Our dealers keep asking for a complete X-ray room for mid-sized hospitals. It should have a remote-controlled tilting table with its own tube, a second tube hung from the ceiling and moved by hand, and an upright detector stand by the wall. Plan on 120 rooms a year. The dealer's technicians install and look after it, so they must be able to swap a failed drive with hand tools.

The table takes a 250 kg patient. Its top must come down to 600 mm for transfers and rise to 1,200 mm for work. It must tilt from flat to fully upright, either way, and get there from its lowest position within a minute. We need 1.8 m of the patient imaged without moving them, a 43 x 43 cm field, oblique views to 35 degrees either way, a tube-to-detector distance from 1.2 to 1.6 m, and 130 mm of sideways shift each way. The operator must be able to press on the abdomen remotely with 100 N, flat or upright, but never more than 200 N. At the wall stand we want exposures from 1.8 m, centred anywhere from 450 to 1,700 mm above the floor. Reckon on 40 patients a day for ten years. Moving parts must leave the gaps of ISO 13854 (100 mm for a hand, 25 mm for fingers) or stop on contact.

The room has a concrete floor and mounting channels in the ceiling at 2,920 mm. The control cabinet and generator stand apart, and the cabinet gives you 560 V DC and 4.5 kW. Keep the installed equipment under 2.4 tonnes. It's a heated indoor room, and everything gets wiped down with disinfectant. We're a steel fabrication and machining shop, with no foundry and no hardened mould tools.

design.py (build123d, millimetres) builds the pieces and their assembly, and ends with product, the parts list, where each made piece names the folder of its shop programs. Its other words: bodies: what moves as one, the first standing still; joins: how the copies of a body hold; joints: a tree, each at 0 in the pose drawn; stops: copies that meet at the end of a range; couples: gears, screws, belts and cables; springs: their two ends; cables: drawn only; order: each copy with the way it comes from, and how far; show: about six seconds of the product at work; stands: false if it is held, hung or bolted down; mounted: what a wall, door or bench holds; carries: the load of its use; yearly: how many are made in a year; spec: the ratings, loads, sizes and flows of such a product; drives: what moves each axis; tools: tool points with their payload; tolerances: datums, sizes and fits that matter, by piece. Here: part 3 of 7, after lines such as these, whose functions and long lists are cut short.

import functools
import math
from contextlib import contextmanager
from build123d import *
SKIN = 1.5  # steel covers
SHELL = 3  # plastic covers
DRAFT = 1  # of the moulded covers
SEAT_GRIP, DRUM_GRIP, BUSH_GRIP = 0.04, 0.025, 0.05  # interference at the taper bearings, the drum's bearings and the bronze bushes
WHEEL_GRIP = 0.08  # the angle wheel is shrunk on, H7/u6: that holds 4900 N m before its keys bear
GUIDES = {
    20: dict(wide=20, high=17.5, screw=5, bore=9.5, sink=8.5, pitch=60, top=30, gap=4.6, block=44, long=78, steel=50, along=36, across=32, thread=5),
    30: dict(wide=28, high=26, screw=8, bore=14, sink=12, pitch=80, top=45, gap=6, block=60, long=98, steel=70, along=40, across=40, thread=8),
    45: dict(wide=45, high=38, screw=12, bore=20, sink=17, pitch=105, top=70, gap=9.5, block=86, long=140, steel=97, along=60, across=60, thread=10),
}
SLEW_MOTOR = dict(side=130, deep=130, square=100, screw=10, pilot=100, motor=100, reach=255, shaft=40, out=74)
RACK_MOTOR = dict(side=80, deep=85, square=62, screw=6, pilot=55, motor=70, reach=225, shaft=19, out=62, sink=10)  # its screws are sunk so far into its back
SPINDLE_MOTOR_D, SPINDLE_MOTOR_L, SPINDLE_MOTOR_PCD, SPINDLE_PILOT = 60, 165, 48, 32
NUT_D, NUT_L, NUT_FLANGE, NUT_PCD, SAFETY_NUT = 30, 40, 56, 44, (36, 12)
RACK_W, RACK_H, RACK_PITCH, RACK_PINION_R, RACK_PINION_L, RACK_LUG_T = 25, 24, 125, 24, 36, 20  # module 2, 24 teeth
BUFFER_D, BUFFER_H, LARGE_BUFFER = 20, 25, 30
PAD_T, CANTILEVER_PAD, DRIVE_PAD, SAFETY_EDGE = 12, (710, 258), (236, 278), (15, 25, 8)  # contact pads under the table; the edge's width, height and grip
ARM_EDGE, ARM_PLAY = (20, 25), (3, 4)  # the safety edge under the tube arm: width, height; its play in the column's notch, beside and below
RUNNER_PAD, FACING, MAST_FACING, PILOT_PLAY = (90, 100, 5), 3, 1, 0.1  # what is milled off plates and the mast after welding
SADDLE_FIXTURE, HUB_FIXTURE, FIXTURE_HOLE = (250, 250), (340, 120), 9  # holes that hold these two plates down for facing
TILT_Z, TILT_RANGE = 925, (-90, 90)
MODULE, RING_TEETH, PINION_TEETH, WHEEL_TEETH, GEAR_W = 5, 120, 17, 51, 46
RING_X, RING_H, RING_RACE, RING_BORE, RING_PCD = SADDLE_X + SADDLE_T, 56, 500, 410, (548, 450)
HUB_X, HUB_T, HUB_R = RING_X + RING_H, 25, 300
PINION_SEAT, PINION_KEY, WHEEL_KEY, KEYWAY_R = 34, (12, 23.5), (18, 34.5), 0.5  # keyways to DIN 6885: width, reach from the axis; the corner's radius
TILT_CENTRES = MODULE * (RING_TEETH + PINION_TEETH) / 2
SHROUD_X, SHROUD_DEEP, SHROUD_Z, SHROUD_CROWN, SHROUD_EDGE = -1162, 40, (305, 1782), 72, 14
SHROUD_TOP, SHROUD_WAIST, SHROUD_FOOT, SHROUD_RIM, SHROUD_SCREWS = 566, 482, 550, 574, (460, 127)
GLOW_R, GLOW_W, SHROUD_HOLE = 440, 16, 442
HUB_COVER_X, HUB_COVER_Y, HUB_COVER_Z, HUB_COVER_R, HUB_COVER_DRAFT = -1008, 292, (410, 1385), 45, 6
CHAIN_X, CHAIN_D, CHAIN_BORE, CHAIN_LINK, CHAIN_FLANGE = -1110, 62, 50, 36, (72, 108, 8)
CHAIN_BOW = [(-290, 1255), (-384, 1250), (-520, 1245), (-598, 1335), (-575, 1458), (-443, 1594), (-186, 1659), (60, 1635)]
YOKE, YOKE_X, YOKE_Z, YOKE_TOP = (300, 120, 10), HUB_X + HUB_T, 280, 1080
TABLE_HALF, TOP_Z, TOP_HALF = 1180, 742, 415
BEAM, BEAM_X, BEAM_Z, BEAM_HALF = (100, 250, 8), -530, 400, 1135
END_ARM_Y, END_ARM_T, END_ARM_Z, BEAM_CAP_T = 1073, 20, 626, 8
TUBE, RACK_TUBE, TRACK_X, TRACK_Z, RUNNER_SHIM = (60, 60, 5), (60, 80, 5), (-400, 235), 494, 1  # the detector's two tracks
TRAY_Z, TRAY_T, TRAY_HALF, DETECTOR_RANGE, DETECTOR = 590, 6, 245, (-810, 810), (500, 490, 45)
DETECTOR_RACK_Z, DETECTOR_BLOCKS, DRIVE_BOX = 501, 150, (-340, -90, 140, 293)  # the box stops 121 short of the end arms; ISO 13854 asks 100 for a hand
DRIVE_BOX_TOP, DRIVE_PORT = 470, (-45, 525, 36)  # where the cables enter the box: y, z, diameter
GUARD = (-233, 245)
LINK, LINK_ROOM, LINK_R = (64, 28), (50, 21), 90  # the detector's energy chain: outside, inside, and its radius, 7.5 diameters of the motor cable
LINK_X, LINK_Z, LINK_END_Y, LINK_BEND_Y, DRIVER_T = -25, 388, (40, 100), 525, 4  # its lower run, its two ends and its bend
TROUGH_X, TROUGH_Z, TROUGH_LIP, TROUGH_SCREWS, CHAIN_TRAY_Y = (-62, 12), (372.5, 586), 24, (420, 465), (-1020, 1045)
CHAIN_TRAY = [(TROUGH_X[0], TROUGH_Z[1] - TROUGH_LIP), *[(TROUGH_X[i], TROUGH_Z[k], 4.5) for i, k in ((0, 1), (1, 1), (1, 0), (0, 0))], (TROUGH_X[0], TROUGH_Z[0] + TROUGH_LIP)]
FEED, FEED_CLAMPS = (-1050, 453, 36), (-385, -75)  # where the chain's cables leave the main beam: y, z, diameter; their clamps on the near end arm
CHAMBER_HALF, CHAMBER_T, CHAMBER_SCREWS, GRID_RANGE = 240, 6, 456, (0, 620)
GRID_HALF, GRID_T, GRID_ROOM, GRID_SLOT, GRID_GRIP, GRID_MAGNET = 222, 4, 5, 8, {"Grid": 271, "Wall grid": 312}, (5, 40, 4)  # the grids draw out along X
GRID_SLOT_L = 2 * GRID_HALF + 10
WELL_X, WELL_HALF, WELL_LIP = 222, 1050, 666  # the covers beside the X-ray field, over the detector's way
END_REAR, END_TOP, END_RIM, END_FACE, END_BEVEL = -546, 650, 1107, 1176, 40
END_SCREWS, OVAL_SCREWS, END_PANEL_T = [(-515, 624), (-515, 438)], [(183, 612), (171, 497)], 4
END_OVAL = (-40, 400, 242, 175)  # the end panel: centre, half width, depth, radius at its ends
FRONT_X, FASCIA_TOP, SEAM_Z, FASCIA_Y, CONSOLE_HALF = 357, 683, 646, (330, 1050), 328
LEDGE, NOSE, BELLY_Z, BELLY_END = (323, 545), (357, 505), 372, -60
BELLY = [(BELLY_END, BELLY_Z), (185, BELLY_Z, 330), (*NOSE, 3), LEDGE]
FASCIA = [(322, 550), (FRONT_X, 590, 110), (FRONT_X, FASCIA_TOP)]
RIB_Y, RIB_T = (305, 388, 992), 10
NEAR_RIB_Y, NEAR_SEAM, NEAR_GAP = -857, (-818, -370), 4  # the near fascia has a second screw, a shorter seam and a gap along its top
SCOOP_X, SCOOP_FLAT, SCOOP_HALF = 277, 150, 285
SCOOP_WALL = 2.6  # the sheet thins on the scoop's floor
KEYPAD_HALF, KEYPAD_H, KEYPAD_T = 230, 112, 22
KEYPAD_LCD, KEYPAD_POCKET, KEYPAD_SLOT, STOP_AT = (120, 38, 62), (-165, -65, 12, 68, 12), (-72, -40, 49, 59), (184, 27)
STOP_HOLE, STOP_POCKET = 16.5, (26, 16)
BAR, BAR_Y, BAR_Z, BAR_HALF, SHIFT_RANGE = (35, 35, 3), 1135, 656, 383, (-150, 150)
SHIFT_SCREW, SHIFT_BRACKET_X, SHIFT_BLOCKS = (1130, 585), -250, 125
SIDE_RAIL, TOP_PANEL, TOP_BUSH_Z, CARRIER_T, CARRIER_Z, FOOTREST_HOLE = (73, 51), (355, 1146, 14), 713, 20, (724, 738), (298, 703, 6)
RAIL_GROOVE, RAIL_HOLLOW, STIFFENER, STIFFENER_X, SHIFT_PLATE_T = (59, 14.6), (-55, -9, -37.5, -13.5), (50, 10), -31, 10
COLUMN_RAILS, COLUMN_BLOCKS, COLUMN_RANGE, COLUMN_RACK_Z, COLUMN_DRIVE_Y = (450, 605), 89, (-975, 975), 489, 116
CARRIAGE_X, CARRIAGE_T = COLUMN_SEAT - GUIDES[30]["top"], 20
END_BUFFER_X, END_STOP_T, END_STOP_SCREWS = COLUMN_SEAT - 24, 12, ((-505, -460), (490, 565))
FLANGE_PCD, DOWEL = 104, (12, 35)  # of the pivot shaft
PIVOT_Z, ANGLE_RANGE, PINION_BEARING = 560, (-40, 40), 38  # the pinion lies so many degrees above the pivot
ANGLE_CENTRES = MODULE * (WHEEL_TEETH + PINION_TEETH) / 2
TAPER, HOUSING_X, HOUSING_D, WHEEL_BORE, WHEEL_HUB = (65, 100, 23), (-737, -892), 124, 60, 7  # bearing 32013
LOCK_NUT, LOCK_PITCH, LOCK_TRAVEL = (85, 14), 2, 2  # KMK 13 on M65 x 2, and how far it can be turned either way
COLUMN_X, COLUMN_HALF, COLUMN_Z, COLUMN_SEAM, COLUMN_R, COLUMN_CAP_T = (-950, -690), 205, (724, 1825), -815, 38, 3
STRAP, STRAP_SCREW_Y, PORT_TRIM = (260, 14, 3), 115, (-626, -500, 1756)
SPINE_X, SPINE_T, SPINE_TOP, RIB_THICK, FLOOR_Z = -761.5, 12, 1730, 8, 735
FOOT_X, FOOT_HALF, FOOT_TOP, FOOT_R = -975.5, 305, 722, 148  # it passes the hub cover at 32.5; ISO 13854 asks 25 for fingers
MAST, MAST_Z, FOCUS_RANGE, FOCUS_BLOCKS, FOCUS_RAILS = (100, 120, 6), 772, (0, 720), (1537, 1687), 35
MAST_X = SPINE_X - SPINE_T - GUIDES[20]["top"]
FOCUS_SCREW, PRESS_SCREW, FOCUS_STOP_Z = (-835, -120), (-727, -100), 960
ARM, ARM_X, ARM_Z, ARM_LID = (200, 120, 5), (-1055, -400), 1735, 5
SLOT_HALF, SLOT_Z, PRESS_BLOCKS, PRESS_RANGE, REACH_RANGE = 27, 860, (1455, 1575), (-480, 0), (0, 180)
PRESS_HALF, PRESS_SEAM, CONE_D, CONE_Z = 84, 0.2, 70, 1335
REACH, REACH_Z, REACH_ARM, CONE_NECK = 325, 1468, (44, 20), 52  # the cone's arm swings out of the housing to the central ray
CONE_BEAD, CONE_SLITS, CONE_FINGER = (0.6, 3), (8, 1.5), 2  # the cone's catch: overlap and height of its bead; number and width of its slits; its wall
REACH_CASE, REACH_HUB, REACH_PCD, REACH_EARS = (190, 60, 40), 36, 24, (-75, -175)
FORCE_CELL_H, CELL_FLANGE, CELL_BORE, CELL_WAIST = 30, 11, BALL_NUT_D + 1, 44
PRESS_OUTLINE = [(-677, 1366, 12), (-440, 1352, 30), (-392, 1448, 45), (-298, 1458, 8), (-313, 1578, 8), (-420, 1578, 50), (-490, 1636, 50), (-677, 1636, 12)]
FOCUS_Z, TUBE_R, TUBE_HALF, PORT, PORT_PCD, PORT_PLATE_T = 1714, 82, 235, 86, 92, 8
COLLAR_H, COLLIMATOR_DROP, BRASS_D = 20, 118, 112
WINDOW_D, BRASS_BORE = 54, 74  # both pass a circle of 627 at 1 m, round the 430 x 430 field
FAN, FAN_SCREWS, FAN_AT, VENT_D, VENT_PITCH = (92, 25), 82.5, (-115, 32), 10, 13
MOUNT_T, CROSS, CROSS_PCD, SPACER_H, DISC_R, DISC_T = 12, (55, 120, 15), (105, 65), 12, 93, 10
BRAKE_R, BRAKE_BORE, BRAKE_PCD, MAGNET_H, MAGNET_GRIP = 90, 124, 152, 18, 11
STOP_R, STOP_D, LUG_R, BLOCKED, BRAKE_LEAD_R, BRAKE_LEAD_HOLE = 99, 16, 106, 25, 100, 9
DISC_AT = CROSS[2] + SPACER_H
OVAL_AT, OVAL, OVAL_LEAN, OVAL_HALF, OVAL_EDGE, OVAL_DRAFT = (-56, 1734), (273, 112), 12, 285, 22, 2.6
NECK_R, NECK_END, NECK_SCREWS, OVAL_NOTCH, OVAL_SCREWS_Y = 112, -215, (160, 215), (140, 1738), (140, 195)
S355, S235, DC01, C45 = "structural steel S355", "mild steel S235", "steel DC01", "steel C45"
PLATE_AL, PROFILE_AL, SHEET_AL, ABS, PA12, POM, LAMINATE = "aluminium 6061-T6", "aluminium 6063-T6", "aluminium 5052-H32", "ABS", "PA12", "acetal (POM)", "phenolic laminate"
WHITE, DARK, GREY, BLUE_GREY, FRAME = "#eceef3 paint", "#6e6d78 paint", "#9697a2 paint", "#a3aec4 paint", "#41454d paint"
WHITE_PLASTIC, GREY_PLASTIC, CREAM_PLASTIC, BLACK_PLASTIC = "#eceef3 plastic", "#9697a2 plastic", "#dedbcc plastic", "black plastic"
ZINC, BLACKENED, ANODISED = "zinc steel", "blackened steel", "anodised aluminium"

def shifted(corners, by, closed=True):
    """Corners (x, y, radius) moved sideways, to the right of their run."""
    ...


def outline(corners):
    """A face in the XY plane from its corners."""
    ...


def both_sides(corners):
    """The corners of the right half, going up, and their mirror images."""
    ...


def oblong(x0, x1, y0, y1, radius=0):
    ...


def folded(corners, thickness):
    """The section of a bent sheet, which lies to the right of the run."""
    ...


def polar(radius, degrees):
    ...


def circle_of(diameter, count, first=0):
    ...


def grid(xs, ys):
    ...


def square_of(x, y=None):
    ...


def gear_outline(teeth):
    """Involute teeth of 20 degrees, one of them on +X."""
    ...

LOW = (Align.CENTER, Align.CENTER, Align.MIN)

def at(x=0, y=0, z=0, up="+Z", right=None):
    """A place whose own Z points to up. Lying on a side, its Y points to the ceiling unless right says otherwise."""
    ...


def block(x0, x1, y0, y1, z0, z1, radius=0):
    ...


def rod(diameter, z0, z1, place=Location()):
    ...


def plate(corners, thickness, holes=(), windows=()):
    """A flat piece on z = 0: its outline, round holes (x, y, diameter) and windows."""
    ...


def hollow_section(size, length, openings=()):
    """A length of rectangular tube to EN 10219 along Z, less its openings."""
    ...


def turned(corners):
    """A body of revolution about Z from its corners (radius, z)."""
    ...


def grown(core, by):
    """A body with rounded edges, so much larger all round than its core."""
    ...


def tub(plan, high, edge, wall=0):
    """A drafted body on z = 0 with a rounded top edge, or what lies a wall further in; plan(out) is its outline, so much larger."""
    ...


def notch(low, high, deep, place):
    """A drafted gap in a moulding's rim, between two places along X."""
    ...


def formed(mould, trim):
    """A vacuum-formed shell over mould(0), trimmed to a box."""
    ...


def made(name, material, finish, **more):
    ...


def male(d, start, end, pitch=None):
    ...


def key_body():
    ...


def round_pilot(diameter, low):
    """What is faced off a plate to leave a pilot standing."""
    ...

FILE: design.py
def shroud_mould(wall):
    """The shroud's form, pulled along +Z, its front on z = 0, about the tilt axis."""
    edge, low, high = SHROUD_EDGE, SHROUD_Z[0] - TILT_Z, SHROUD_Z[1] - TILT_Z

    def rim(foot, waist, top, out, z):
        foot_at, top_at = lambda s: (s * (foot - edge), low + edge - out, z), lambda s: (s * (top - edge), high - edge + out, z)
        sides = [Edge.make_three_point_arc(foot_at(s), (s * (waist - edge), 0, z), top_at(s)) for s in (-1, 1)]
        return Wire([Edge.make_line(foot_at(-1), foot_at(1)), sides[1], Edge.make_three_point_arc(top_at(1), (0, high + SHROUD_CROWN - edge + out, z), top_at(-1)), sides[0]])

    back = rim(SHROUD_RIM, SHROUD_RIM - 2, SHROUD_RIM + 8, 5, -SHROUD_DEEP - 10)
    return grown(Solid.make_loft([back, rim(SHROUD_FOOT, SHROUD_WAIST, SHROUD_TOP, 0, -edge)], ruled=True), edge - SHELL + wall)


@made("Shroud", ABS, WHITE_PLASTIC)
def make_shroud():
    with BuildPart() as shroud:
        add(formed(shroud_mould, block(-700, 700, -700, 1000, -SHROUD_DEEP, 1)))
        Hole(SHROUD_HOLE)
    return shroud.part


# ---------------------------------------------------------------- tilting frame

def pinion_blank(stock=0):
    bore, tip = SLEW_MOTOR["shaft"] / 2, MODULE * (PINION_TEETH / 2 + 1)
    return turned([(26, 0), (tip, 0), (tip, GEAR_W), (bore + 0.5, GEAR_W), (bore - stock, GEAR_W - 0.5 - stock), (bore - stock, 6), (26, 6)])


def tooth_gaps(teeth, low):
    return Solid.extrude(Pos(0, 0, low) * (Face(Wire.make_circle(MODULE * (teeth / 2 + 2))) - gear_outline(teeth)), (0, 0, GEAR_W))


@made("Pinion", "alloy steel 42CrMo4", BLACKENED)
def make_pinion():
    with BuildPart() as pinion:
        add(pinion_blank())
        add(tooth_gaps(PINION_TEETH, 0), mode=Mode.SUBTRACT)
        add(block(-PINION_KEY[1], PINION_KEY[1], -PINION_KEY[0] / 2, PINION_KEY[0] / 2, 0, GEAR_W, KEYWAY_R), mode=Mode.SUBTRACT)
    return pinion.part


PINION_HOOD, GEAR_HOOD, HOOD_EAR = RACK_PINION_R + 5, MODULE * (PINION_TEETH / 2 + 2), 11


def hood(inner, legs, length):
    """A guard over a pinion, with two ears on z = 0."""
    with BuildPart() as guard:
        extrude(folded([(inner, -legs), (inner, inner, inner - 1), (-inner, inner, inner - 1), (-inner, -legs)], SHELL), length)
        add([block(s * (inner + 1), s * (inner + HOOD_EAR + 6), -7, 7, 0, SHELL) for s in (-1, 1)])
    return guard.part


@made("Gear guard", PA12, GREY_PLASTIC)
def make_gear_guard():
    """Its legs end just above the teeth of the slewing ring or the angle wheel."""
    return hood(GEAR_HOOD, 37, RING_H - 2)


@made("Pinion washer", S235, ZINC)
def make_pinion_washer():
    return plate(Face(Wire.make_circle(25)), 6)


@made("Hub disc", S355, FRAME)
def make_hub_disc():
    """After welding it is faced round a pilot for the slewing ring, and the motor's seat is milled from that pilot."""
    with BuildPart() as disc:
        with BuildSketch(Plane.XY.offset(-FACING)):
            Circle(HUB_R)
            add(oblong(-72, 72, 0, TILT_CENTRES + 72, 15))
            Circle(60, mode=Mode.SUBTRACT)  # cable way
            with Locations(*square_of(*HUB_FIXTURE)):
                Circle(FIXTURE_HOLE / 2, mode=Mode.SUBTRACT)
            with Locations((0, TILT_CENTRES)):
                Circle(SLEW_MOTOR["pilot"] / 2, mode=Mode.SUBTRACT)  # the motor comes out with its pinion on
        extrude(amount=FACING + HUB_T)
        add(round_pilot(RING_BORE - PILOT_PLAY, -FACING), mode=Mode.SUBTRACT)
    return disc.part


YOKE_BOLTS = [polar(RING_PCD[1] / 2, a) for a in (255, 285)]


@made("Yoke upright", S355, FRAME)
def make_yoke_upright():
    """Its +Y lies against the hub disc."""
    axis, half = TILT_Z - YOKE_Z - YOKE[1], YOKE[1] / 2
    openings = [rod(24, -half - 1, half + 1, at(y, 0, axis + z, "+Y")) for y, z in YOKE_BOLTS] + [rod(80, 0, half + 1, at(z=axis, up="+Y"))]
    return hollow_section(YOKE, YOKE_TOP - YOKE_Z - YOKE[1], openings)


@made("Cantilever", S355, WHITE)
def make_cantilever():
    length = BEAM_X + BEAM[0] - YOKE_X
    ways = [rod(60, 0, YOKE[1], at(z=z, up="+Y")) for z in (YOKE[1] / 2, length - BEAM[0] / 2)] + [rod(12, 0, YOKE[1], at(z=YOKE[1] / 2, up="-Y"))]
    return hollow_section(YOKE, length, ways)


@made("Cantilever cap", S235, WHITE)
def make_cantilever_cap():
    return plate(oblong(-YOKE[0] / 2, YOKE[0] / 2, -YOKE[1] / 2, YOKE[1] / 2, 2 * YOKE[2]), 5)


@made("Main beam", S355, GREY)
def make_main_beam():
    """Its +X is the table's front, its +Y is down."""
    ways = [rod(60, 0, BEAM[1], at(z=BEAM_HALF, up="+Y"))] + [rod(36, 0, BEAM[0], at(0, y, BEAM_HALF + z, "+X")) for y, z in ((-80, -1030), (-80, 1030))]
    ways.append(rod(FEED[2], 0, BEAM[0], at(0, BEAM_Z + BEAM[1] / 2 - FEED[1], BEAM_HALF + FEED[0], "+X")))
    return hollow_section(BEAM, 2 * BEAM_HALF, ways)


@made("Beam cap", S235, GREY)
def make_beam_cap():
    return plate(oblong(BEAM_X, BEAM_X + BEAM[0], BEAM_Z + 8, BEAM_Z + BEAM[1], 12), BEAM_CAP_T)


@made("Column stop", S355, GREY)
def make_column_stop():
    """Shuts the ends of both column rails, and carries their buffers."""
    back, front, (low, high) = END_BUFFER_X - 13, END_STOP_SCREWS[0][1] + 16, COLUMN_RAILS
    corners = [(back, low - 15, 8), (BEAM_X - 4, low - 15, 5), (BEAM_X + 8, low, 5), (front, low + 20, 8), (front, high - 20, 8), (BEAM_X + 8, high, 5), (BEAM_X - 4, high + 15, 5), (back, high + 15, 8),
               (back, high - 15, 8), (END_REAR, high - 40, 8), (END_REAR, low + 40, 8), (back, low + 15, 8)]
    return plate(corners, END_STOP_T)


@made("End arm", S355, FRAME)
def make_end_arm():
    """The shift rail's seat on its top edge is milled and tapped after welding, level with the other arm's and parallel to it."""
    root = BEAM_X + BEAM[0]
    corners = [(root, 440), (150, 440, 60), (290, 480, 15), (300, 540, 10), *FASCIA[:2], (FRONT_X, END_TOP - 1), (339, END_TOP - 1), (339, END_ARM_Z), (root, END_ARM_Z)]
    return plate(corners, END_ARM_T, [(-395, 601, 20)], [oblong(-200, -50, 480, 585, 25), oblong(-20, 130, 480, 585, 25)])


@made("Chain guard", S235, GREY)
def make_chain_guard():
    """Hangs under the far end arm, across the way of the detector's drive."""
    return plate(oblong(BEAM_X + BEAM[0] + 4, GUARD[0], GUARD[1] + SAFETY_EDGE[1], 480, 3), 3)


@made("Chain tray", SHEET_AL, "aluminium")
def make_chain_tray():
    """A lipped channel inside the belly. It guides both runs of the detector's energy chain at any tilt."""
    with BuildPart() as tray:
        extrude(folded(CHAIN_TRAY, SKIN), CHAIN_TRAY_Y[1] - CHAIN_TRAY_Y[0])
    return tray.part


def track_tube(size):
    return hollow_section(size, 2 * END_ARM_Y, [rod(8, -size[1], 0, at(z=END_ARM_Y, up="-Y"))])  # vent


@made("Track tube", S235, FRAME)
def make_track_tube():
    return track_tube(TUBE)


@made("Rack tube", S235, FRAME)
def make_rack_tube():
    """Deep enough for the rack's seat to lie on its flat."""
    return track_tube(RACK_TUBE)


@made("Fascia rib", S235, FRAME)
def make_fascia_rib():
    front = TRACK_X[1] + TUBE[0] / 2
    inside = [(FRONT_X, FASCIA_TOP - 4, 3), (330, FASCIA_TOP - 4, 3), (front + 8, 575, 10), (front, TRACK_Z + TUBE[1] - 8), (front, TRACK_Z), (front - 52, TRACK_Z), (120, 415, 60)]
    toe, top = TROUGH_X[1], TROUGH_SCREWS[1] + 12
    post = [(toe + 24, 404, 10), (toe + 20, top, 5), (toe, top, 3)]  # carries the chain tray
    return plate([(toe, BELLY_Z), *BELLY[1:], *FASCIA[:2], *inside, *post], RIB_T)


@made("Motor lug", S235, FRAME)
def make_motor_lug():
    """Holds a top shift motor, about its screw."""
    foot = END_ARM_Y + END_ARM_T - SHIFT_SCREW[0]
    return plate([(foot, -34), (34, -34, 8), (34, 34, 8), (foot, 34)], 10, [(0, 0, SPINDLE_PILOT)])


def hub_cover_mould(wall):
    """Pulled along +Z, its front on z = 0, about the tilt axis."""
    deep, radius = HUB_COVER_X - YOKE_X + 20, HUB_COVER_R
    low, high, half = HUB_COVER_Z[0] - TILT_Z - 60, HUB_COVER_Z[1] - TILT_Z - radius, HUB_COVER_Y - radius
    core = Solid.make_loft([(Pos(0, 0, z) * oblong(-half - out, half + out, low, high + out)).outer_wire() for z, out in ((-deep, 1), (-radius, 1 - HUB_COVER_DRAFT))], ruled=True)
    return grown(core, radius - SHELL + wall)


CHAIN_PORT, CHAIN_PORT_D = (CHAIN_BOW[0][1] - TILT_Z, CHAIN_X - HUB_COVER_X), 54

@made("Hub cover", ABS, WHITE_PLASTIC)
def make_hub_cover():
    with BuildPart() as cover:
        add(formed(hub_cover_mould, block(-400, 400, HUB_COVER_Z[0] - TILT_Z, 600, YOKE_X + SHELL + 3 - HUB_COVER_X, 1)))
        add(rod(CHAIN_PORT_D, 0, 400, at(0, *CHAIN_PORT, "-X")), mode=Mode.SUBTRACT)
    return cover.part


@made("Disc cover", ABS, WHITE_PLASTIC)
def make_disc_cover():
    """Half a ring that closes the shroud, round the yoke and the tilt motor."""
    gearbox = SLEW_MOTOR["side"] / 2 + 2
    with BuildPart() as cover:
        with BuildSketch():
            Circle(GLOW_R - 3)
            Circle(RING_PCD[1] / 2 + 20, mode=Mode.SUBTRACT)
            add(outline([(0.5, GLOW_R), (0.5, TILT_CENTRES + gearbox), (gearbox, TILT_CENTRES + gearbox, 3), (gearbox, 0), (YOKE[0] / 2 + 2, 0), (YOKE[0] / 2 + 2, -GLOW_R),
                         (GLOW_R, -GLOW_R), (GLOW_R, GLOW_R)]), mode=Mode.INTERSECT)
        extrude(amount=SHELL)
    return cover.part


# ---------------------------------------------------------------- table covers

@made("Belly", DC01, GREY)
def make_belly():
    with BuildPart() as belly:
        extrude(folded(BELLY, SKIN), END_RIM - 3, both=True)
        for x, y, d in ((*STOP_AT, 24), (KEYPAD_POCKET[0] + 14, 42, 32)):
            add(rod(d, -5, 1, at(up="-Y").inverse() * keypad_place() * Pos(x, y)), mode=Mode.SUBTRACT)
    return belly.part


def fascia(gaps):
    with BuildPart() as cover:
        extrude(folded(FASCIA, SHELL), (FASCIA_Y[1] - FASCIA_Y[0]) / 2, both=True)
        add([block(FRONT_X - 1, FRONT_X + 5, *gap) for gap in gaps], mode=Mode.SUBTRACT)  # shadow gaps
    return cover.part


@made("Fascia", ABS, WHITE_PLASTIC)
def make_fascia():
    half = (FASCIA_Y[1] - FASCIA_Y[0]) / 2
    return fascia([(SEAM_Z - 1.5, SEAM_Z + 1.5, 25 - half, half - 25)])


@made("Near fascia", ABS, WHITE_PLASTIC)
def make_near_fascia():
    outer, inner, rib = (-y - sum(FASCIA_Y) / 2 for y in (*NEAR_SEAM, NEAR_RIB_Y))
    return fascia([(SEAM_Z - 1.5, SEAM_Z + 1.5, inner, outer), (FASCIA_TOP - NEAR_GAP, FASCIA_TOP, inner, rib)])


CORNER = [*FASCIA[:2], (FRONT_X, END_TOP)]


def corner_cover():
    with BuildPart() as cover:
        extrude(folded(CORNER, SHELL), END_FACE - FASCIA_Y[1] - 3)
    return cover.part


@made("Near corner cover", ABS, WHITE_PLASTIC)
def make_near_corner_cover():
    return corner_cover()


@made("Far corner cover", ABS, WHITE_PLASTIC)
def make_far_corner_cover():
    return corner_cover()


def console_mould(wall):
    """The fascia's profile with a scoop in it; its face looks along +Z, and its Y is up."""
    front = shifted([(FASCIA[0][0] - 35, FASCIA[0][1] - 40), FASCIA[1], (FRONT_X, FASCIA_TOP + 30)], wall, closed=False)
    profile = outline([(SCOOP_X - 25, front[0][1]), *front, (SCOOP_X - 25, FASCIA_TOP + 30)])
    rise = FRONT_X - SCOOP_X
    side = [(SCOOP_FLAT, SCOOP_X - wall * (1 - SCOOP_WALL / SHELL), 120), (2 * SCOOP_HALF - SCOOP_FLAT, FRONT_X + rise)]
    scoop = outline(shifted(both_sides(side), -wall))
    with BuildPart() as mould:
        extrude(at(up="-X", right="+Z") * profile, CONSOLE_HALF + 30, both=True)
        extrude(Plane.XZ * scoop, 1000, both=True, mode=Mode.SUBTRACT)
    return mould.part


def grid_slot(deep):
    """A grid passes it, a finger doesn't."""
    return block(-GRID_SLOT_L / 2, GRID_SLOT_L / 2, -GRID_SLOT / 2, GRID_SLOT / 2, 0, deep, GRID_SLOT / 2)


LIGHT_LEAD = (-70, FASCIA_TOP - 15)
LIGHT_CLIP_Y, LIGHT_CLAMP = -108, (325, 620)  # the lead runs above the grid's slot, and drops at the first rib, beyond the slot's end and before the grip's way
GRID_Z = TRAY_Z + TRAY_T + DETECTOR[2] + CHAMBER_T + GRID_T / 2


@made("Console", ABS, WHITE_PLASTIC)
def make_console():
    with BuildPart() as console:
        add(formed(console_mould, block(-CONSOLE_HALF, CONSOLE_HALF, FASCIA[0][1], FASCIA_TOP, SCOOP_X - 5, 400)))
        add(Pos(0, GRID_Z, SCOOP_X - 5) * grid_slot(FRONT_X - SCOOP_X), mode=Mode.SUBTRACT)
        with Locations(LIGHT_LEAD):
            Hole(3)
    return console.part


def keypad_place():
    """The keypad's back lies on the belly's ledge."""
    slope = (Vector(LEDGE[0], 0, LEDGE[1]) - Vector(NOSE[0], 0, NOSE[1])).normalized()
    normal = Vector(slope.Z, 0, -slope.X)
    return Plane(Vector(NOSE[0], 0, NOSE[1]) + slope * 4 + normal * SKIN, (0, 1, 0), normal).location


@made("Keypad", ABS, WHITE_PLASTIC)
def make_keypad():
    (lcd_w, lcd_h, lcd_y), (x0, x1, y0, y1, deep), nut = KEYPAD_LCD, KEYPAD_POCKET, STOP_POCKET[0] / 2
    with BuildPart() as keypad:
        extrude(outline(both_sides([(KEYPAD_HALF, 0, 6), (KEYPAD_HALF - 14, 52, 70), (110, KEYPAD_H, 300)])), KEYPAD_T)
        add(block(-lcd_w / 2 - 0.3, lcd_w / 2 + 0.3, lcd_y - lcd_h / 2 - 0.3, lcd_y + lcd_h / 2 + 0.3, KEYPAD_T - 6, KEYPAD_T, 4), mode=Mode.SUBTRACT)
        add(block(x0, x1, y0, y1, 0, deep, 4), mode=Mode.SUBTRACT)  # for the board
        add(block(*KEYPAD_SLOT, 0, KEYPAD_T, 4), mode=Mode.SUBTRACT)  # for the tails
        add([rod(STOP_HOLE, 0, KEYPAD_T, Pos(*STOP_AT)), Pos(*STOP_AT) * block(-nut, nut, -nut, nut, 0, STOP_POCKET[1], 4)], mode=Mode.SUBTRACT)  # for the stop button and its nut
    return keypad.part


def end_mould(wall):
    """The near end cover's form, pulled along +Z, its face on z = 0."""
    edge = 3 + SHELL
    ledge = (Vector(*LEDGE) - Vector(*NOSE)).normalized()
    top = Vector(*NOSE) + ledge * 300
    rim = shifted([(END_REAR - 100, BELLY_Z), BELLY[1], NOSE, (top.X, top.Y), (END_REAR - 100, top.Y)], SKIN - edge)
    levels = ((END_RIM - END_FACE - 15, 0.8), (-END_BEVEL - 2, -1.2), (-edge, edge - END_BEVEL - 4))
    return grown(Solid.make_loft([(Pos(0, 0, z) * outline(shifted(rim, out))).outer_wire() for z, out in levels], ruled=True), 3 + wall)


@made("Near end cover", ABS, GREY_PLASTIC)
def make_near_end_cover():
    return formed(end_mould, block(END_REAR, 400, 300, END_TOP - 0.3, END_RIM - END_FACE, 1))


@made("Far end cover", ABS, GREY_PLASTIC)
def make_far_end_cover():
    return mirror(make_near_end_cover.blank(), Plane.YZ)


@made("End panel", ABS, WHITE_PLASTIC)
def make_end_panel():
    """Half an oval of three arcs."""
    centre, half, deep, small = END_OVAL
    large = ((half - small) ** 2 + deep ** 2 - small ** 2) / (2 * (deep - small))
    turn = math.degrees(math.asin((half - small) / (large - small)))
    with BuildPart() as panel:
        with BuildSketch(Pos(centre, END_TOP)):
            with BuildLine():
                CenterArc((small - half, 0), small, 180, 90 - turn)
                CenterArc((0, large - deep), large, 270 - turn, 2 * turn)
                CenterArc((half - small, 0), small, 270 + turn, 90 - turn)
                Line((half, 0), (-half, 0))
            make_face()
        extrude(amount=END_PANEL_T)
    return panel.part


@made("End lid", DC01, WHITE)
def make_end_lid():
    return plate(oblong(END_REAR, -365, -36, 36, 2), SKIN)


FRONT_WELL = [(FRONT_X - 1, FASCIA_TOP - 4), (WELL_X, FASCIA_TOP - 4, 2), (WELL_X, WELL_LIP)]
REAR_WELL = [(-WELL_X, WELL_LIP), (-WELL_X, FASCIA_TOP - SKIN, 3), (BEAM_X + 80, FASCIA_TOP - SKIN, 3), (BEAM_X + 80, BEAM_Z + BEAM[1], 4.5), (BEAM_X + 30, BEAM_Z + BEAM[1])]


@made("Front well cover", DC01, WHITE)
def make_front_well_cover():
    """With the rear one, it keeps hands from the detector carriage when the top is shifted."""
    scoop = both_sides([(SCOOP_FLAT, SCOOP_X - 2, 120), (2 * SCOOP_HALF - SCOOP_FLAT, 2 * FRONT_X - SCOOP_X - 2)])
    with BuildPart() as cover:
        extrude(folded(FRONT_WELL, SKIN), WELL_HALF, both=True)
        extrude(at(up="+Y", right="+Z") * outline(scoop), TOP_Z, mode=Mode.SUBTRACT)
    return cover.part


@made("Rear well cover", DC01, WHITE)
def make_rear_well_cover():
    with BuildPart() as cover:
        extrude(folded(REAR_WELL, SKIN), WELL_HALF, both=True)
    return cover.part


# ---------------------------------------------------------------- tabletop and detector carriage

@made("Shift plate", S355, WHITE)
def make_shift_plate():
    return plate(oblong(-SHIFT_BLOCKS - 32, SHIFT_BLOCKS + 32, -25, BAR_Y - END_ARM_Y - END_ARM_T / 2, 2), SHIFT_PLATE_T)


@made("Cross bar", S235, WHITE)
def make_cross_bar():
    return hollow_section(BAR, 2 * BAR_HALF)


@made("Nut lug", S235, WHITE)
def make_nut_lug():
    """A fork that drops over the top shift's nut."""
    fork, top = NUT_D / 2 + 0.3, BAR_Z - SHIFT_SCREW[1]
    return plate([(-31, -14, 4), (-fork, -14), (-fork, fork, fork - 0.01), (fork, fork, fork - 0.01), (fork, -14), (31, -14, 4), (31, top), (-23, top), (-23, top - 30), (-31, top - 42)], 10)


@made("Top carrier", S235, WHITE)
def make_top_carrier():
    edge, lip, foot = TOP_HALF - RAIL_GROOVE[0], TOP_HALF - SIDE_RAIL[0] - 1, BAR_Z + BAR[0]
    x, z, d = FOOTREST_HOLE
    return plate(both_sides([(edge, foot), (edge, CARRIER_Z[0] - 4), (lip, CARRIER_Z[0] - 4), (lip, CARRIER_Z[1], 2), (285, CARRIER_Z[1], 2), (285, CARRIER_Z[0] - 6, 3)]), CARRIER_T, [(-x, z, d), (x, z, d)])


@made("Side rail", PROFILE_AL, "#c9ccd0 paint")
def make_side_rail():
    """Its outer upper corner is the origin; the panel lies in its groove, a stiffener in each of its channels, and accessories grip its lip."""
    (wide, high), web = SIDE_RAIL, RAIL_GROOVE[0]
    lip, shelf = 3, 3 + RAIL_GROOVE[1]
    outer, inner, deep = STIFFENER_X + STIFFENER[0] / 2 + 0.1, STIFFENER_X - STIFFENER[0] / 2 - 0.1, STIFFENER[1] + 0.1
    section = [(0, 0, 1), (outer, 0), (outer, -deep), (inner, -deep), (inner, 0), (-wide, 0, 1), (-wide, -lip), (-web, -lip), (-web, -shelf), (-wide, -shelf), (-wide, -shelf - 4), (-web, -shelf - 4),
               (-web, -high), (inner, -high), (inner, deep - high), (outer, deep - high), (outer, -high), (-3, -high, 1), (-3, -13), (0, -13, 1)]
    with BuildPart() as rail:
        with BuildSketch():
            add(outline(section))
            add(oblong(*RAIL_HOLLOW, 0.5), mode=Mode.SUBTRACT)
        extrude(amount=TABLE_HALF, both=True)
    return rail.part


@made("Stiffener", S235, "#c9ccd0 paint")
def make_stiffener():
    """Two are bonded into each side rail. The top then sags 3.2 under 2500 N at its middle, or 6.4 with all of it on one rail, and has 8 of room."""
    with BuildPart() as bar:
        Box(*STIFFENER, 2 * TABLE_HALF)
    return bar.part


@made("Top bush", S235, BLACKENED)
def make_top_bush():
    """Keeps the screw from crushing the side rail, which rests on the cross bar."""
    length = RAIL_HOLLOW[1] - RAIL_HOLLOW[0]
    return turned([(4.5, 0), (7.5, 0), (8, 0.5), (8, length - 0.5), (7.5, length), (4.5, length)])


@made("Detector tray", S235, FRAME)
def make_detector_tray():
    windows = [oblong(-20, 150, -150, 150, 30), oblong(-200, -120, -150, 150, 30)]
    return plate(oblong(TRACK_X[0] - 25, TRACK_X[1] + 27, -TRAY_HALF, TRAY_HALF, 10), TRAY_T, [(-270, 120, 30)], windows)


GRID_MAGNET_Y = 150


@made("Grid guide", PLATE_AL, ANODISED)
def make_grid_guide():
    """Half of the grid's track; its back ends short of the middle, where the ejector pushes."""
    half, side, (deep, long, _) = CHAMBER_HALF, GRID_HALF + 0.4, GRID_MAGNET
    pocket = [(-GRID_HALF - x, GRID_MAGNET_Y + y * (long / 2 + 0.2)) for x, y in ((0, -1), (deep + 0.2, -1), (deep + 0.2, 1), (0, 1))]
    return plate([(-half, 8, 2), (-GRID_HALF, 8, 2), *pocket, (-GRID_HALF, side, 2), (half - 6, side), (half, side + 2), (half, half, 4), (-half, half, 8)], GRID_ROOM)


@made("Grid keeper", DC01, ZINC)
def make_grid_keeper():
    """Lies over three edges of the grid."""
    half, inner = CHAMBER_HALF, GRID_HALF - 5
    return plate([(-half, -half, 8), (half, -half, 4), (half, -inner, 4), (-inner, -inner, 2), (-inner, inner, 2), (half, inner, 4), (half, half, 4), (-half, half, 8)], SKIN)


@made("Drive lug", S235, FRAME)
def make_drive_lug():
    top = TRAY_Z - DETECTOR_RACK_Z - RACK_H - RACK_PINION_R
    return plate([(-45, -45, 8), (45, -45, 8), (75, top), (-75, top)], RACK_LUG_T, [(0, 0, RACK_MOTOR["pilot"])])


@made("Pinion guard", PA12, GREY_PLASTIC)
def make_pinion_guard():
    """Its legs end just above the rack's teeth."""
    return hood(PINION_HOOD, RACK_PINION_R - 5, RACK_MOTOR["out"] - RACK_LUG_T)


DRIVE_COVER = [(DRIVE_BOX[0], DRIVE_BOX_TOP), (DRIVE_BOX[0], DRIVE_BOX[3], 6), (DRIVE_BOX[1], DRIVE_BOX[3], 6), (DRIVE_BOX[1], TRAY_Z, 3.5), (DRIVE_BOX[1] + 28, TRAY_Z)]
PAD_LEAD, BUMPER_LEAD = (-180, 100), (-150, 340)  # where the leads of the contact pad and the bumpers come in


@made("Drive cover", DC01, WHITE)
def make_drive_cover():
    with BuildPart() as cover:
        extrude(folded(DRIVE_COVER, SKIN), DRIVE_BOX[2], both=True)
        add(rod(12, -5, 5, at(PAD_LEAD[0], DRIVE_BOX[3], -PAD_LEAD[1], "+Y")), mode=Mode.SUBTRACT)
        add(rod(DRIVE_PORT[2], -5, 5, at(DRIVE_BOX[1], DRIVE_PORT[1], -DRIVE_PORT[0], "+X")), mode=Mode.SUBTRACT)
    return cover.part


@made("Drive cover end", DC01, WHITE)
def make_drive_cover_end():
    back, front, floor = DRIVE_BOX[0] - SKIN, DRIVE_BOX[1] + SKIN, DRIVE_BOX[3] - SKIN
    return plate([(back, DRIVE_BOX_TOP), (back, floor, 7.5), (front, floor, 7.5), (front, DRIVE_BOX_TOP)], SKIN, [(*BUMPER_LEAD, 12)])


@made("Chain driver", S235, WHITE)
def make_chain_driver():
    """Reaches from the drive cover into the chain tray, and carries the energy chain's moving end."""
    return plate(oblong(DRIVE_BOX[1] + SKIN, LINK_X + LINK[0] / 2, *LINK_END_Y), DRIVER_T)


# ---------------------------------------------------------------- column

PINION_AT, GUARD_SKEW = polar(ANGLE_CENTRES, PINION_BEARING), 6  # its guard is turned, so that the ears' screws miss the motor's
INNER_HALF = COLUMN_HALF - SKIN
NOTCH_HALF, NOTCH_Z = ARM[0] / 2 + ARM_PLAY[0], ARM_Z - ARM_EDGE[1] - ARM_PLAY[1]
SHAFT_AT = CARRIAGE_X - CARRIAGE_T  # the pivot shaft's shoulder
SHAFT_SEAT, LOCK_AT = SHAFT_AT - HOUSING_X[0], SHAFT_AT - HOUSING_X[1]
SHAFT_NECK = LOCK_AT + LOCK_NUT[1] + LOCK_TRAVEL
SHAFT_THREAD = LOCK_AT - LOCK_TRAVEL - LOCK_PITCH, SHAFT_NECK
SHAFT_L = SHAFT_NECK + WHEEL_HUB + GEAR_W - 1
KEY_AT, KEY_L, KEY_SUNK = (SHAFT_NECK + SHAFT_L) / 2, 45, 7


@made("Column carriage", S355, GREY)
def make_column_carriage():
    """About the pivot; its X points to the table's near end."""
    low, high = COLUMN_RAILS[0] - 38 - PIVOT_Z, COLUMN_RAILS[1] + 38 - PIVOT_Z
    motor = (-COLUMN_DRIVE_Y, COLUMN_RACK_Z + RACK_H + RACK_PINION_R - PIVOT_Z, RACK_MOTOR["pilot"])
    dowels = [(-x, y, DOWEL[0]) for x, y in circle_of(FLANGE_PCD, 2, PINION_BEARING)]
    return plate(oblong(-165, 165, low, high, 12), CARRIAGE_T, [(0, 0, WHEEL_BORE), motor, *dowels])


def shaft_blank():
    """Only the front cone's seat is tight; the rear cone slides, so that the lock nut can set the preload."""
    seat, slide, neck = (TAPER[0] + SEAT_GRIP) / 2, TAPER[0] / 2 - 0.015, (WHEEL_BORE + WHEEL_GRIP) / 2
    return turned([(0, -8), (29, -8), (29.98, -7), (29.98, 0), (65, 0), (65, 16), (39, 16, 3), (39, SHAFT_SEAT), (seat, SHAFT_SEAT), (seat, SHAFT_SEAT + TAPER[2]), (slide, SHAFT_SEAT + TAPER[2] + 2),
                   (slide, SHAFT_NECK - 1), (slide - 1, SHAFT_NECK), (neck, SHAFT_NECK), (neck, SHAFT_L - 1), (neck - 1, SHAFT_L), (0, SHAFT_L)])


@made("Pivot shaft", "alloy steel 42CrMo4", "bright steel", threads=[male(TAPER[0], *[(0, 0, z) for z in SHAFT_THREAD], LOCK_PITCH)])
def make_pivot_shaft():
    with BuildPart() as shaft:
        add(shaft_blank())
        for way in ("+X", "-X"):
            add(at(z=KEY_AT, up=way, right="+Z") * Pos(0, 0, WHEEL_BORE / 2 - KEY_SUNK) * key_body(), mode=Mode.SUBTRACT)
        with Locations(*circle_of(FLANGE_PCD, 2)):
            Hole(DOWEL[0] / 2)
    return shaft.part


def wheel_blank(stock=0):
    bore, tip, length = WHEEL_BORE / 2, MODULE * (WHEEL_TEETH / 2 + 1), WHEEL_HUB + GEAR_W
    return turned([(bore + 1, 0), (48, 0), (48, WHEEL_HUB), (tip, WHEEL_HUB), (tip, length), (bore - stock, length), (bore - stock, 1 + stock)])


@made("Angle wheel", C45, BLACKENED)
def make_angle_wheel():
    with BuildPart() as wheel:
        add(wheel_blank())
        add(tooth_gaps(WHEEL_TEETH, WHEEL_HUB), mode=Mode.SUBTRACT)
        add(block(-WHEEL_KEY[1], WHEEL_KEY[1], -WHEEL_KEY[0] / 2, WHEEL_KEY[0] / 2, 0, WHEEL_HUB + GEAR_W, KEYWAY_R), mode=Mode.SUBTRACT)
    return wheel.part


@made("Wheel washer", S235, ZINC)
def make_wheel_washer():
    return plate(Face(Wire.make_circle(42)), 10)


def housing_blank(stock=0):
    length, seat, outer = HOUSING_X[0] - HOUSING_X[1], (TAPER[1] - SEAT_GRIP) / 2, HOUSING_D / 2
    end = [(45, TAPER[2]), (seat - stock, TAPER[2]), (seat - stock, 1 + stock), (seat + 1, 0), (outer - 1, 0), (outer, 1)]
    return turned([*end, *[(r, length - z) for r, z in reversed(end)]])


@made("Pivot housing", S355, FRAME)
def make_pivot_housing():
    """Its two bearing seats are bored in line after the spine and the bulkhead are welded round them."""
    return housing_blank()


@made("Spine", S355, FRAME)
def make_spine():
    """About the pivot."""
    top, notch = SPINE_TOP - PIVOT_Z, PINION_AT[0] - SLEW_MOTOR["side"] / 2 - 3
    inner, floor = ARM[0] / 2 - ARM_EDGE[0] - ARM_PLAY[0], NOTCH_Z - PIVOT_Z
    crown = both_sides([(INNER_HALF, top), (NOTCH_HALF, top), (NOTCH_HALF, floor, 3), (inner, floor, 3), (inner, top)])  # two gaps for the arm's safety edge
    corners = [(-40, -90, 30), (40, -90, 30), (95, -30, 20), (95, 36), (notch, 36), (notch, 372, 10), (INNER_HALF, 372), *crown, (-INNER_HALF, 60, 30)]
    windows = [oblong(85, 170, z, z + 200, 25) for z in (470, 730)]
    return plate(corners, SPINE_T, [(0, 0, HOUSING_D + 0.4), (-160, 120, 30)], windows)


@made("Bulkhead", S355, FRAME)
def make_bulkhead():
    corners = both_sides([(45, -90, 30), (INNER_HALF, 28, 10), (INNER_HALF, FLOOR_Z - PIVOT_Z)])
    return plate(corners, SPINE_T, [(0, 0, HOUSING_D + 0.4), (*PINION_AT, SLEW_MOTOR["pilot"])])


@made("Column rib", S235, FRAME)
def make_column_rib():
    back, front = COLUMN_X[0] + 12, SPINE_X - SPINE_T
    return plate(oblong(back, front, FLOOR_Z, COLUMN_Z[1] - COLUMN_CAP_T), RIB_THICK, windows=[oblong(back + 40, front - 35, z, z + 200, 25) for z in (960, 1240, 1520)])


@made("Column floor", S235, FRAME)
def make_column_floor():
    return plate(oblong(COLUMN_X[0] + 12, SPINE_X - SPINE_T, RIB_THICK - INNER_HALF, 60), 10, [(*FOCUS_SCREW, SPINDLE_PILOT), (FOCUS_SCREW[0], -172, 26)])


@made("Compressor shelf", S235, FRAME)
def make_compressor_shelf():
    back = SPINE_X - PRESS_SCREW[0]
    return plate([(back, -36), (32, -36, 8), (32, 36, 8), (back, 36)], 10, [(0, 0, SPINDLE_PILOT)])


@made("Mast", S355, WHITE)
def make_mast():
    """The rails' face is milled after welding."""
    length, face = ARM_Z - MAST_Z, MAST[0] / 2
    return hollow_section(MAST, length, [block(face - MAST_FACING, face + 1, -MAST[1], MAST[1], 0, length)])


@made("Mast catch", S235, FRAME)
def make_mast_catch():
    """The mast's buffer meets it at the top of its stroke."""
    low = FOCUS_STOP_Z + FOCUS_RANGE[1] + BUFFER_D / 2
    return plate([(MAST_X - 32, low), (SPINE_X - SPINE_T, low), (SPINE_X - SPINE_T, SPINE_TOP), (MAST_X - 32, low + 15, 4)], 12)


@made("Mast lug", S235, WHITE)
def make_mast_lug():
    root = -MAST[1] / 2 - FOCUS_SCREW[1]
    return plate([(-32, -30, 8), (32, -30, 8), (20, root), (-52, root)], 10, [(0, 0, NUT_D + 0.6)])


ARM_PORT = (-576, 1805)


@made("Tube arm", S355, WHITE)
def make_tube_arm():
    """Its +X is the far side."""
    ways = [rod(70, 0, ARM[1], at(z=z - ARM_X[0], up="-Y")) for z in (-1000, MAST_X - MAST[0] / 2)]
    ways.append(rod(64, 0, ARM[0], at(0, ARM_PORT[1] - ARM_Z - ARM[1] / 2, ARM_PORT[0] - ARM_X[0], "-X")))
    return hollow_section(ARM, ARM_X[1] - ARM_X[0], ways)


@made("Port trim", ABS, WHITE_PLASTIC)
def make_port_trim():
    """Frames the cables' port in the arm's side."""
    (back, front, low), (x, z), top, room = PORT_TRIM, ARM_PORT, ARM_Z + ARM[1] - 2 * ARM[2], 37
    return plate([(back, top, 2), (back, low, 45), (front, low, 45), (front, top, 2), (x + room, top, 2), (x + room, z - room, room - 1), (x - room, z - room, room - 1), (x - room, top, 2)], SHELL)


@made("Arm cap", S235, WHITE)
def make_arm_cap():
    return plate(oblong(-ARM[0] / 2, ARM[0] / 2, -ARM[1] / 2, ARM[1] / 2, 2 * ARM[2]), 6)


@made("Arm lid", PLATE_AL, WHITE)
def make_arm_lid():
    return plate(oblong(ARM_X[0] - 7, ARM_X[1] + MOUNT_T, -ARM[0] / 2 - 5, ARM[0] / 2 + 5, 5), ARM_LID)


@made("Arm flange", S355, WHITE)
def make_arm_flange():
    half, top = ARM[0] / 2, ARM_Z + ARM[1] - FOCUS_Z
    return plate([(-half, -half, half - 1), (half, -half, half - 1), (half, top, 10), (-half, top, 10)], MOUNT_T)


NEAR_SHELL = [(COLUMN_SEAM + 1.5, -INNER_HALF), (COLUMN_X[1] - SKIN, -INNER_HALF, COLUMN_R - SKIN), (COLUMN_X[1] - SKIN, -0.5)]
FAR_SHELL = [(x, -y, *radius) for x, y, *radius in reversed(NEAR_SHELL)]
REAR_SHELL = [(COLUMN_SEAM - 1.5, INNER_HALF), (COLUMN_X[0] + SKIN, INNER_HALF, 4), (COLUMN_X[0] + SKIN, -INNER_HALF, 4), (COLUMN_SEAM - 1.5, -INNER_HALF)]


def arm_notch():
    return block(COLUMN_X[0] - 5, COLUMN_X[1] + 5, -NOTCH_HALF, NOTCH_HALF, NOTCH_Z - COLUMN_Z[0], COLUMN_Z[1])


def front_shell(corners):
    with BuildPart() as shell:
        extrude(folded(corners, SKIN), COLUMN_Z[1] - COLUMN_CAP_T - COLUMN_Z[0])
        add([arm_notch(), block(COLUMN_X[1] - 5, COLUMN_X[1] + 5, -SLOT_HALF, SLOT_HALF, SLOT_Z - COLUMN_Z[0], COLUMN_Z[1])], mode=Mode.SUBTRACT)
    return shell.part


@made("Near shell", DC01, WHITE)
def make_near_shell():
    return front_shell(NEAR_SHELL)


@made("Far shell", DC01, WHITE)
def make_far_shell():
    return front_shell(FAR_SHELL)


@made("Rear shell", DC01, WHITE)
def make_rear_shell():
    with BuildPart() as shell:
        extrude(folded(REAR_SHELL, SKIN), COLUMN_Z[1] - COLUMN_CAP_T - COLUMN_Z[0])
        add(arm_notch(), mode=Mode.SUBTRACT)
    return shell.part


@made("Shell strap", S235, ZINC)
def make_shell_strap():
    """Ties the lower ends of the two front shells together."""
    long, wide, thick = STRAP
    return plate(oblong(-long / 2, long / 2, -wide / 2, wide / 2, 3), thick)


@made("Column cap", S235, WHITE)
def make_column_cap():
    (back, front), inner = COLUMN_X, NOTCH_HALF
    return plate([(back, inner), (front, inner), (front, COLUMN_HALF, COLUMN_R), (back, COLUMN_HALF, 5.5)], COLUMN_CAP_T)


FOOT = [(0.5, SKIN - FOOT_R), (53, SKIN - FOOT_R, 80), (FOOT_HALF - SKIN, 64, 20), (FOOT_HALF - SKIN, FOOT_TOP - PIVOT_Z - SKIN, 4), (COLUMN_HALF + 2, FOOT_TOP - PIVOT_Z - SKIN)]
FOOT_L = COLUMN_X[1] - 2 - FOOT_X - SKIN


@made("Foot side", DC01, WHITE)
def make_foot_side():
    with BuildPart() as side:
        extrude(folded(FOOT, SKIN), FOOT_L)
    return side.part


@made("Foot back", DC01, WHITE)
def make_foot_back():
    return plate(both_sides(shifted(FOOT, SKIN, closed=False)[1:4]), SKIN)


@made("Foot deck", DC01, WHITE)
def make_foot_deck():
    return plate(oblong(0, COLUMN_X[0] - FOOT_X - SKIN, -COLUMN_HALF - 1.5, COLUMN_HALF + 1.5), SKIN)


SLIDE_X = SPINE_X + GUIDES[20]["top"]
PRESS_LUG_Z = PRESS_BLOCKS[0] - 45
ACTUATOR_Z = REACH_Z + REACH_ARM[1] + 2
ACTUATOR_TOP = ACTUATOR_Z + REACH_CASE[2]
STAY_X, STAY_Y, STAY_SCREWS = -535, -39, (1395, 1440)


@made("Compressor slide", S235, FRAME)
def make_compressor_slide():
    return plate([(-60, PRESS_LUG_Z + 10), (30, PRESS_LUG_Z + 10, 5), (30, 1630, 5), (-30, 1630, 5), (-30, 1480, 20), (-60, 1440, 5)], 10)


@made("Compressor lug", S235, FRAME)
def make_compressor_lug():
    face = SLIDE_X - PRESS_SCREW[0]
    return plate([(-28, -32, 6), (28, -32, 6), (28, 100, 6), (face, 100), (face, 70, 4), (-28, 70, 4)], 10, [(0, 0, CELL_BORE)])


@made("Compressor tongue", S235, FRAME)
def make_compressor_tongue():
    root, top, under = SLIDE_X + 10, PRESS_OUTLINE[-1][1] - 18, ACTUATOR_TOP + 6
    return plate([(root, 1440), (-692, 1440, 5), (-692, under), (-385, under), (-385, 1568, 5), (-435, 1568, 30), (-510, top, 20), (root, top)], 10, windows=[oblong(-605, -515, 1556, 1598, 15)])


@made("Actuator plate", S235, FRAME)
def make_actuator_plate():
    return plate(oblong(STAY_X + REACH - 20, REACH_EARS[0] + 12, -52, 52, 6), 6)


@made("Cover stay", S235, FRAME)
def make_cover_stay():
    """Reaches down past the parked arm to the lower cover."""
    return plate(oblong(STAY_X - 10, STAY_X + 10, STAY_SCREWS[0] - 10, ACTUATOR_TOP, 1), 6)


def compressor_form(wall=0):
    """The near half of the compressor's housing, along +Z from the seam."""
    return tub(lambda out: outline(shifted(PRESS_OUTLINE, out)), PRESS_HALF - PRESS_SEAM, 6, wall)


PRESS_LEADS = [((-510, 1357, 50), "+Y"), ((-412, 1408, 50), "-X")]  # for the force cell's lead, in the lower cover


def drafted_gap(x0, x1, y0, y1, deep):
    return extrude(oblong(x0, x1, y0, y1), deep, taper=DRAFT, mode=Mode.PRIVATE)


@functools.cache
def compressor_half():
    with BuildPart() as cover:
        add(compressor_form())
        add(compressor_form(SHELL), mode=Mode.SUBTRACT)
        add(notch(1400, PRESS_OUTLINE[-1][1] - 14, 62, Pos(PRESS_OUTLINE[0][0], 0) * Rot(0, 0, 90)), mode=Mode.SUBTRACT)  # the tongue comes in here
        add(notch(REACH_Z - 3, ACTUATOR_TOP + 4, 34, Pos(-304, 0) * Rot(0, 0, 90)), mode=Mode.SUBTRACT)  # the arm stands out here
    return cover.part


@made("Near compressor cover", ABS, WHITE_PLASTIC)
def make_near_compressor_cover():
    with BuildPart() as cover:
        add(compressor_half())
        add(drafted_gap(COLUMN_X[1], CONE_D / 2 + 4 - 2 * REACH, CONE_Z, 1410, CONE_D / 2 + 4), mode=Mode.SUBTRACT)  # the parked cone looks out here
    return cover.part


@made("Far compressor cover", ABS, WHITE_PLASTIC)
def make_far_compressor_cover():
    """The arm swings out between it and the lower cover."""
    with BuildPart() as cover:
        add(compressor_half().mirror(Plane.YZ))
        add(drafted_gap(0, -COLUMN_X[0], CONE_Z, ACTUATOR_Z + 3, PRESS_HALF + 1), mode=Mode.SUBTRACT)
    return cover.part


@made("Lower compressor cover", PA12, WHITE)
def make_lower_compressor_cover():
    with BuildPart() as cover:
        add(compressor_half().mirror(Plane.YZ))
        add(block(0, 2 * REACH - CONE_D / 2 - 20, CONE_Z, REACH_Z - 4, 0, PRESS_HALF), mode=Mode.INTERSECT)
        add([rod(14, -10, 10, at(-x, y, z, way)) for (x, y, z), way in PRESS_LEADS], mode=Mode.SUBTRACT)
    return cover.part


@made("Compressor arm", LAMINATE, BLACK_PLASTIC)
def make_compressor_arm():
    """About its pivot. No metal lies in the beam: the rays pass its eye and the cone's thin floor."""
    wide, thick = REACH_ARM
    with BuildPart() as arm:
        with BuildSketch():
            add(outline([(wide / 2, -wide / 2, wide / 2), (wide / 2, wide / 2, wide / 2), (70 - REACH, wide / 2, 40), (25 - REACH, CONE_D / 2, 40), (-REACH - CONE_D / 2, CONE_D / 2, CONE_D / 2),
                         (-REACH - CONE_D / 2, -CONE_D / 2, CONE_D / 2), (25 - REACH, -CONE_D / 2, 40), (70 - REACH, -wide / 2, 40)]))
            with Locations((-REACH, 0)):
                Circle(CONE_NECK / 2, mode=Mode.SUBTRACT)
        extrude(amount=thick)
    return arm.part

@made("Compressor cone", PA12, WHITE_PLASTIC)
def make_compressor_cone():
    """A cup whose shoulder bears under the arm; its flat of 60 keeps the pressure under 70 kPa. Its slit neck snaps into the eye, and pulls out for cleaning, with some 70 N."""
    radius, neck, shoulder = CONE_D / 2, CONE_NECK / 2 - 0.1, REACH_Z - CONE_Z
    (overlap, high), (slits, wide), top = CONE_BEAD, CONE_SLITS, shoulder + REACH_ARM[1]
    with BuildPart() as cone:
        add(turned([(0, 0), (radius, 0, 5), (radius, shoulder), (neck, shoulder), (neck, top), (CONE_NECK / 2 + overlap, top + 1), (neck - 0.4, top + high), (neck - CONE_FINGER, top + high),
                    (neck - CONE_FINGER, shoulder - SHELL), (radius - SHELL, shoulder - 14), (radius - SHELL, SHELL, 2), (0, SHELL)]))
        with Locations((0, 0, shoulder)), PolarLocations(neck, slits):
            Box(3 * SHELL, wide, top + high - shoulder, align=LOW, mode=Mode.SUBTRACT)
    return cone.part


# ---------------------------------------------------------------- tube heads

@made("Bearing spacer", C45, BLACKENED)
def make_bearing_spacer():
    pilot = CROSS[0] / 2 - 0.02
    return turned([(22, -4), (pilot - 0.5, -4), (pilot, -3.5), (pilot, 0), (39, 0), (39, SPACER_H), (pilot, SPACER_H), (pilot, SPACER_H + 3.5), (pilot - 0.5, SPACER_H + 4), (22, SPACER_H + 4)])


LUG_HALF = BLOCKED / 2 - math.degrees(math.asin(STOP_D / 2 / STOP_R))


@made("Cradle disc", S235, ZINC)
def make_cradle_disc():
    return plate(Face(Wire.make_circle(DISC_R)), DISC_T, [(0, 0, CROSS[0])])


@made("Brake disc", S235, ZINC)
def make_brake_disc():
    """The brake's armature is screwed to its back; its lug, on +X, meets the stop pins."""
    with BuildPart() as disc:
        with BuildSketch():
            Circle(BRAKE_R)
            Polygon((0, 0), polar(LUG_R, -LUG_HALF), polar(LUG_R, LUG_HALF), align=None)
            Circle(CROSS[0] / 2, mode=Mode.SUBTRACT)
        extrude(amount=DISC_T)
    return disc.part


@made("Stop pin", S355, BLUE_GREY)
def make_stop_pin():
    with BuildPart() as pin:
        Cylinder(STOP_D / 2, DISC_AT + DISC_T - 2, align=LOW)
    return pin.part


CRADLE_X = ARM_X[1] + MOUNT_T + DISC_AT + DISC_T


@made("Cradle arm", S355, ZINC)
def make_cradle_arm():
    """About the focus."""
    return plate([(CRADLE_X, -20), (-215, -20, 60), (-78, -PORT), (-48, -PORT), (-92, -24, 40), (-120, 31, 20), (-300, 64, 40), (CRADLE_X, 64)], 8)


def oval_low(y, wall):
    """The oval cover's lowest line: its x and z so far from the seam, inside (wall 0) or outside."""
    grow = (OVAL_HALF - OVAL_EDGE - y) * math.tan(math.radians(OVAL_DRAFT)) - OVAL_EDGE
    (cos, sin), a, b = polar(1, OVAL_LEAN), OVAL[0] + grow, OVAL[1] + grow
    drop = math.hypot(a * sin, b * cos)
    return OVAL_AT[0] + (a * a - b * b) * sin * cos / drop, OVAL_AT[1] - drop - (OVAL_EDGE - SHELL + wall) / math.cos(math.radians(OVAL_DRAFT))


OVAL_LOW_X = round(oval_low(150, 0)[0])


@made("Port plate", S355, ZINC)
def make_port_plate():
    near, far = OVAL_LOW_X - 26, OVAL_LOW_X + 26
    return plate([(-78, -70, 8), (near, -70, 15), (near, -215, 8), (far, -215, 8), (far, 215, 8), (near, 215, 8), (near, 70, 15), (-78, 70, 8)], PORT_PLATE_T, [(0, 0, 60)])


@made("Cover rail", S235, ZINC)
def make_cover_rail():
    """Follows the cover's draft under the port plate."""
    top = FOCUS_Z - PORT - PORT_PLATE_T
    return plate([(90, oval_low(90, 0)[1] + 0.04 - top), (210, oval_low(210, 0)[1] + 0.04 - top), (210, 0), (90, 0)], 10)


@made("Port ring", "brass C360", "brass")
def make_port_ring():
    """The collimator's set screws bear in its groove; it hangs from z = 0."""
    radius, high = BRASS_D / 2, COLLIMATOR_DROP - PORT - PORT_PLATE_T
    return turned([(BRASS_BORE / 2, -high), (radius - 1, -high), (radius, 1 - high), (radius, 6 - high), (radius - 3, 6 - high), (radius - 3, 14 - high), (radius, 14 - high), (radius, 0), (BRASS_BORE / 2, 0)])


def oval_mould(wall):
    """The near half's form, pulled along +Z from the seam, about the focus."""
    def ring(z):
        grow = (OVAL_HALF - OVAL_EDGE - z) * math.tan(math.radians(OVAL_DRAFT)) - OVAL_EDGE
        return Pos(OVAL_AT[0], OVAL_AT[1] - FOCUS_Z, z) * Rot(0, 0, -OVAL_LEAN) * Wire.make_ellipse(OVAL[0] + grow, OVAL[1] + grow)
    return grown(Solid.make_loft([ring(-10), ring(OVAL_HALF - OVAL_EDGE)], ruled=True), OVAL_EDGE - SHELL + wall)


OVAL_OPENINGS = [(OVAL_NOTCH[0], (-200, OVAL_NOTCH[1] - FOCUS_Z), "-X"), (BRASS_D + 26, (0, -60), "-Y")]  # for the cradle and the collimator
# The fan draws air in at the far end; it passes along the tube and leaves at the top of the near half, the neck and the collar
AIR_INLETS = [(FAN_AT[0] + x, FAN_AT[1] + y) for ring in (1, 2, 3) for x, y in circle_of(2 * ring * VENT_PITCH, 6 * ring)]
AIR_OUTLETS = grid(range(-176, -136, VENT_PITCH), range(140, 250, VENT_PITCH))


@functools.cache
def oval_half():
    with BuildPart() as cover:
        add(formed(oval_mould, block(-400, 400, -200, 200, 0.3, 400)))
        add([rod(d, 0, 200, at(x, y, 0, way)) for d, (x, y), way in OVAL_OPENINGS], mode=Mode.SUBTRACT)
    return cover.part
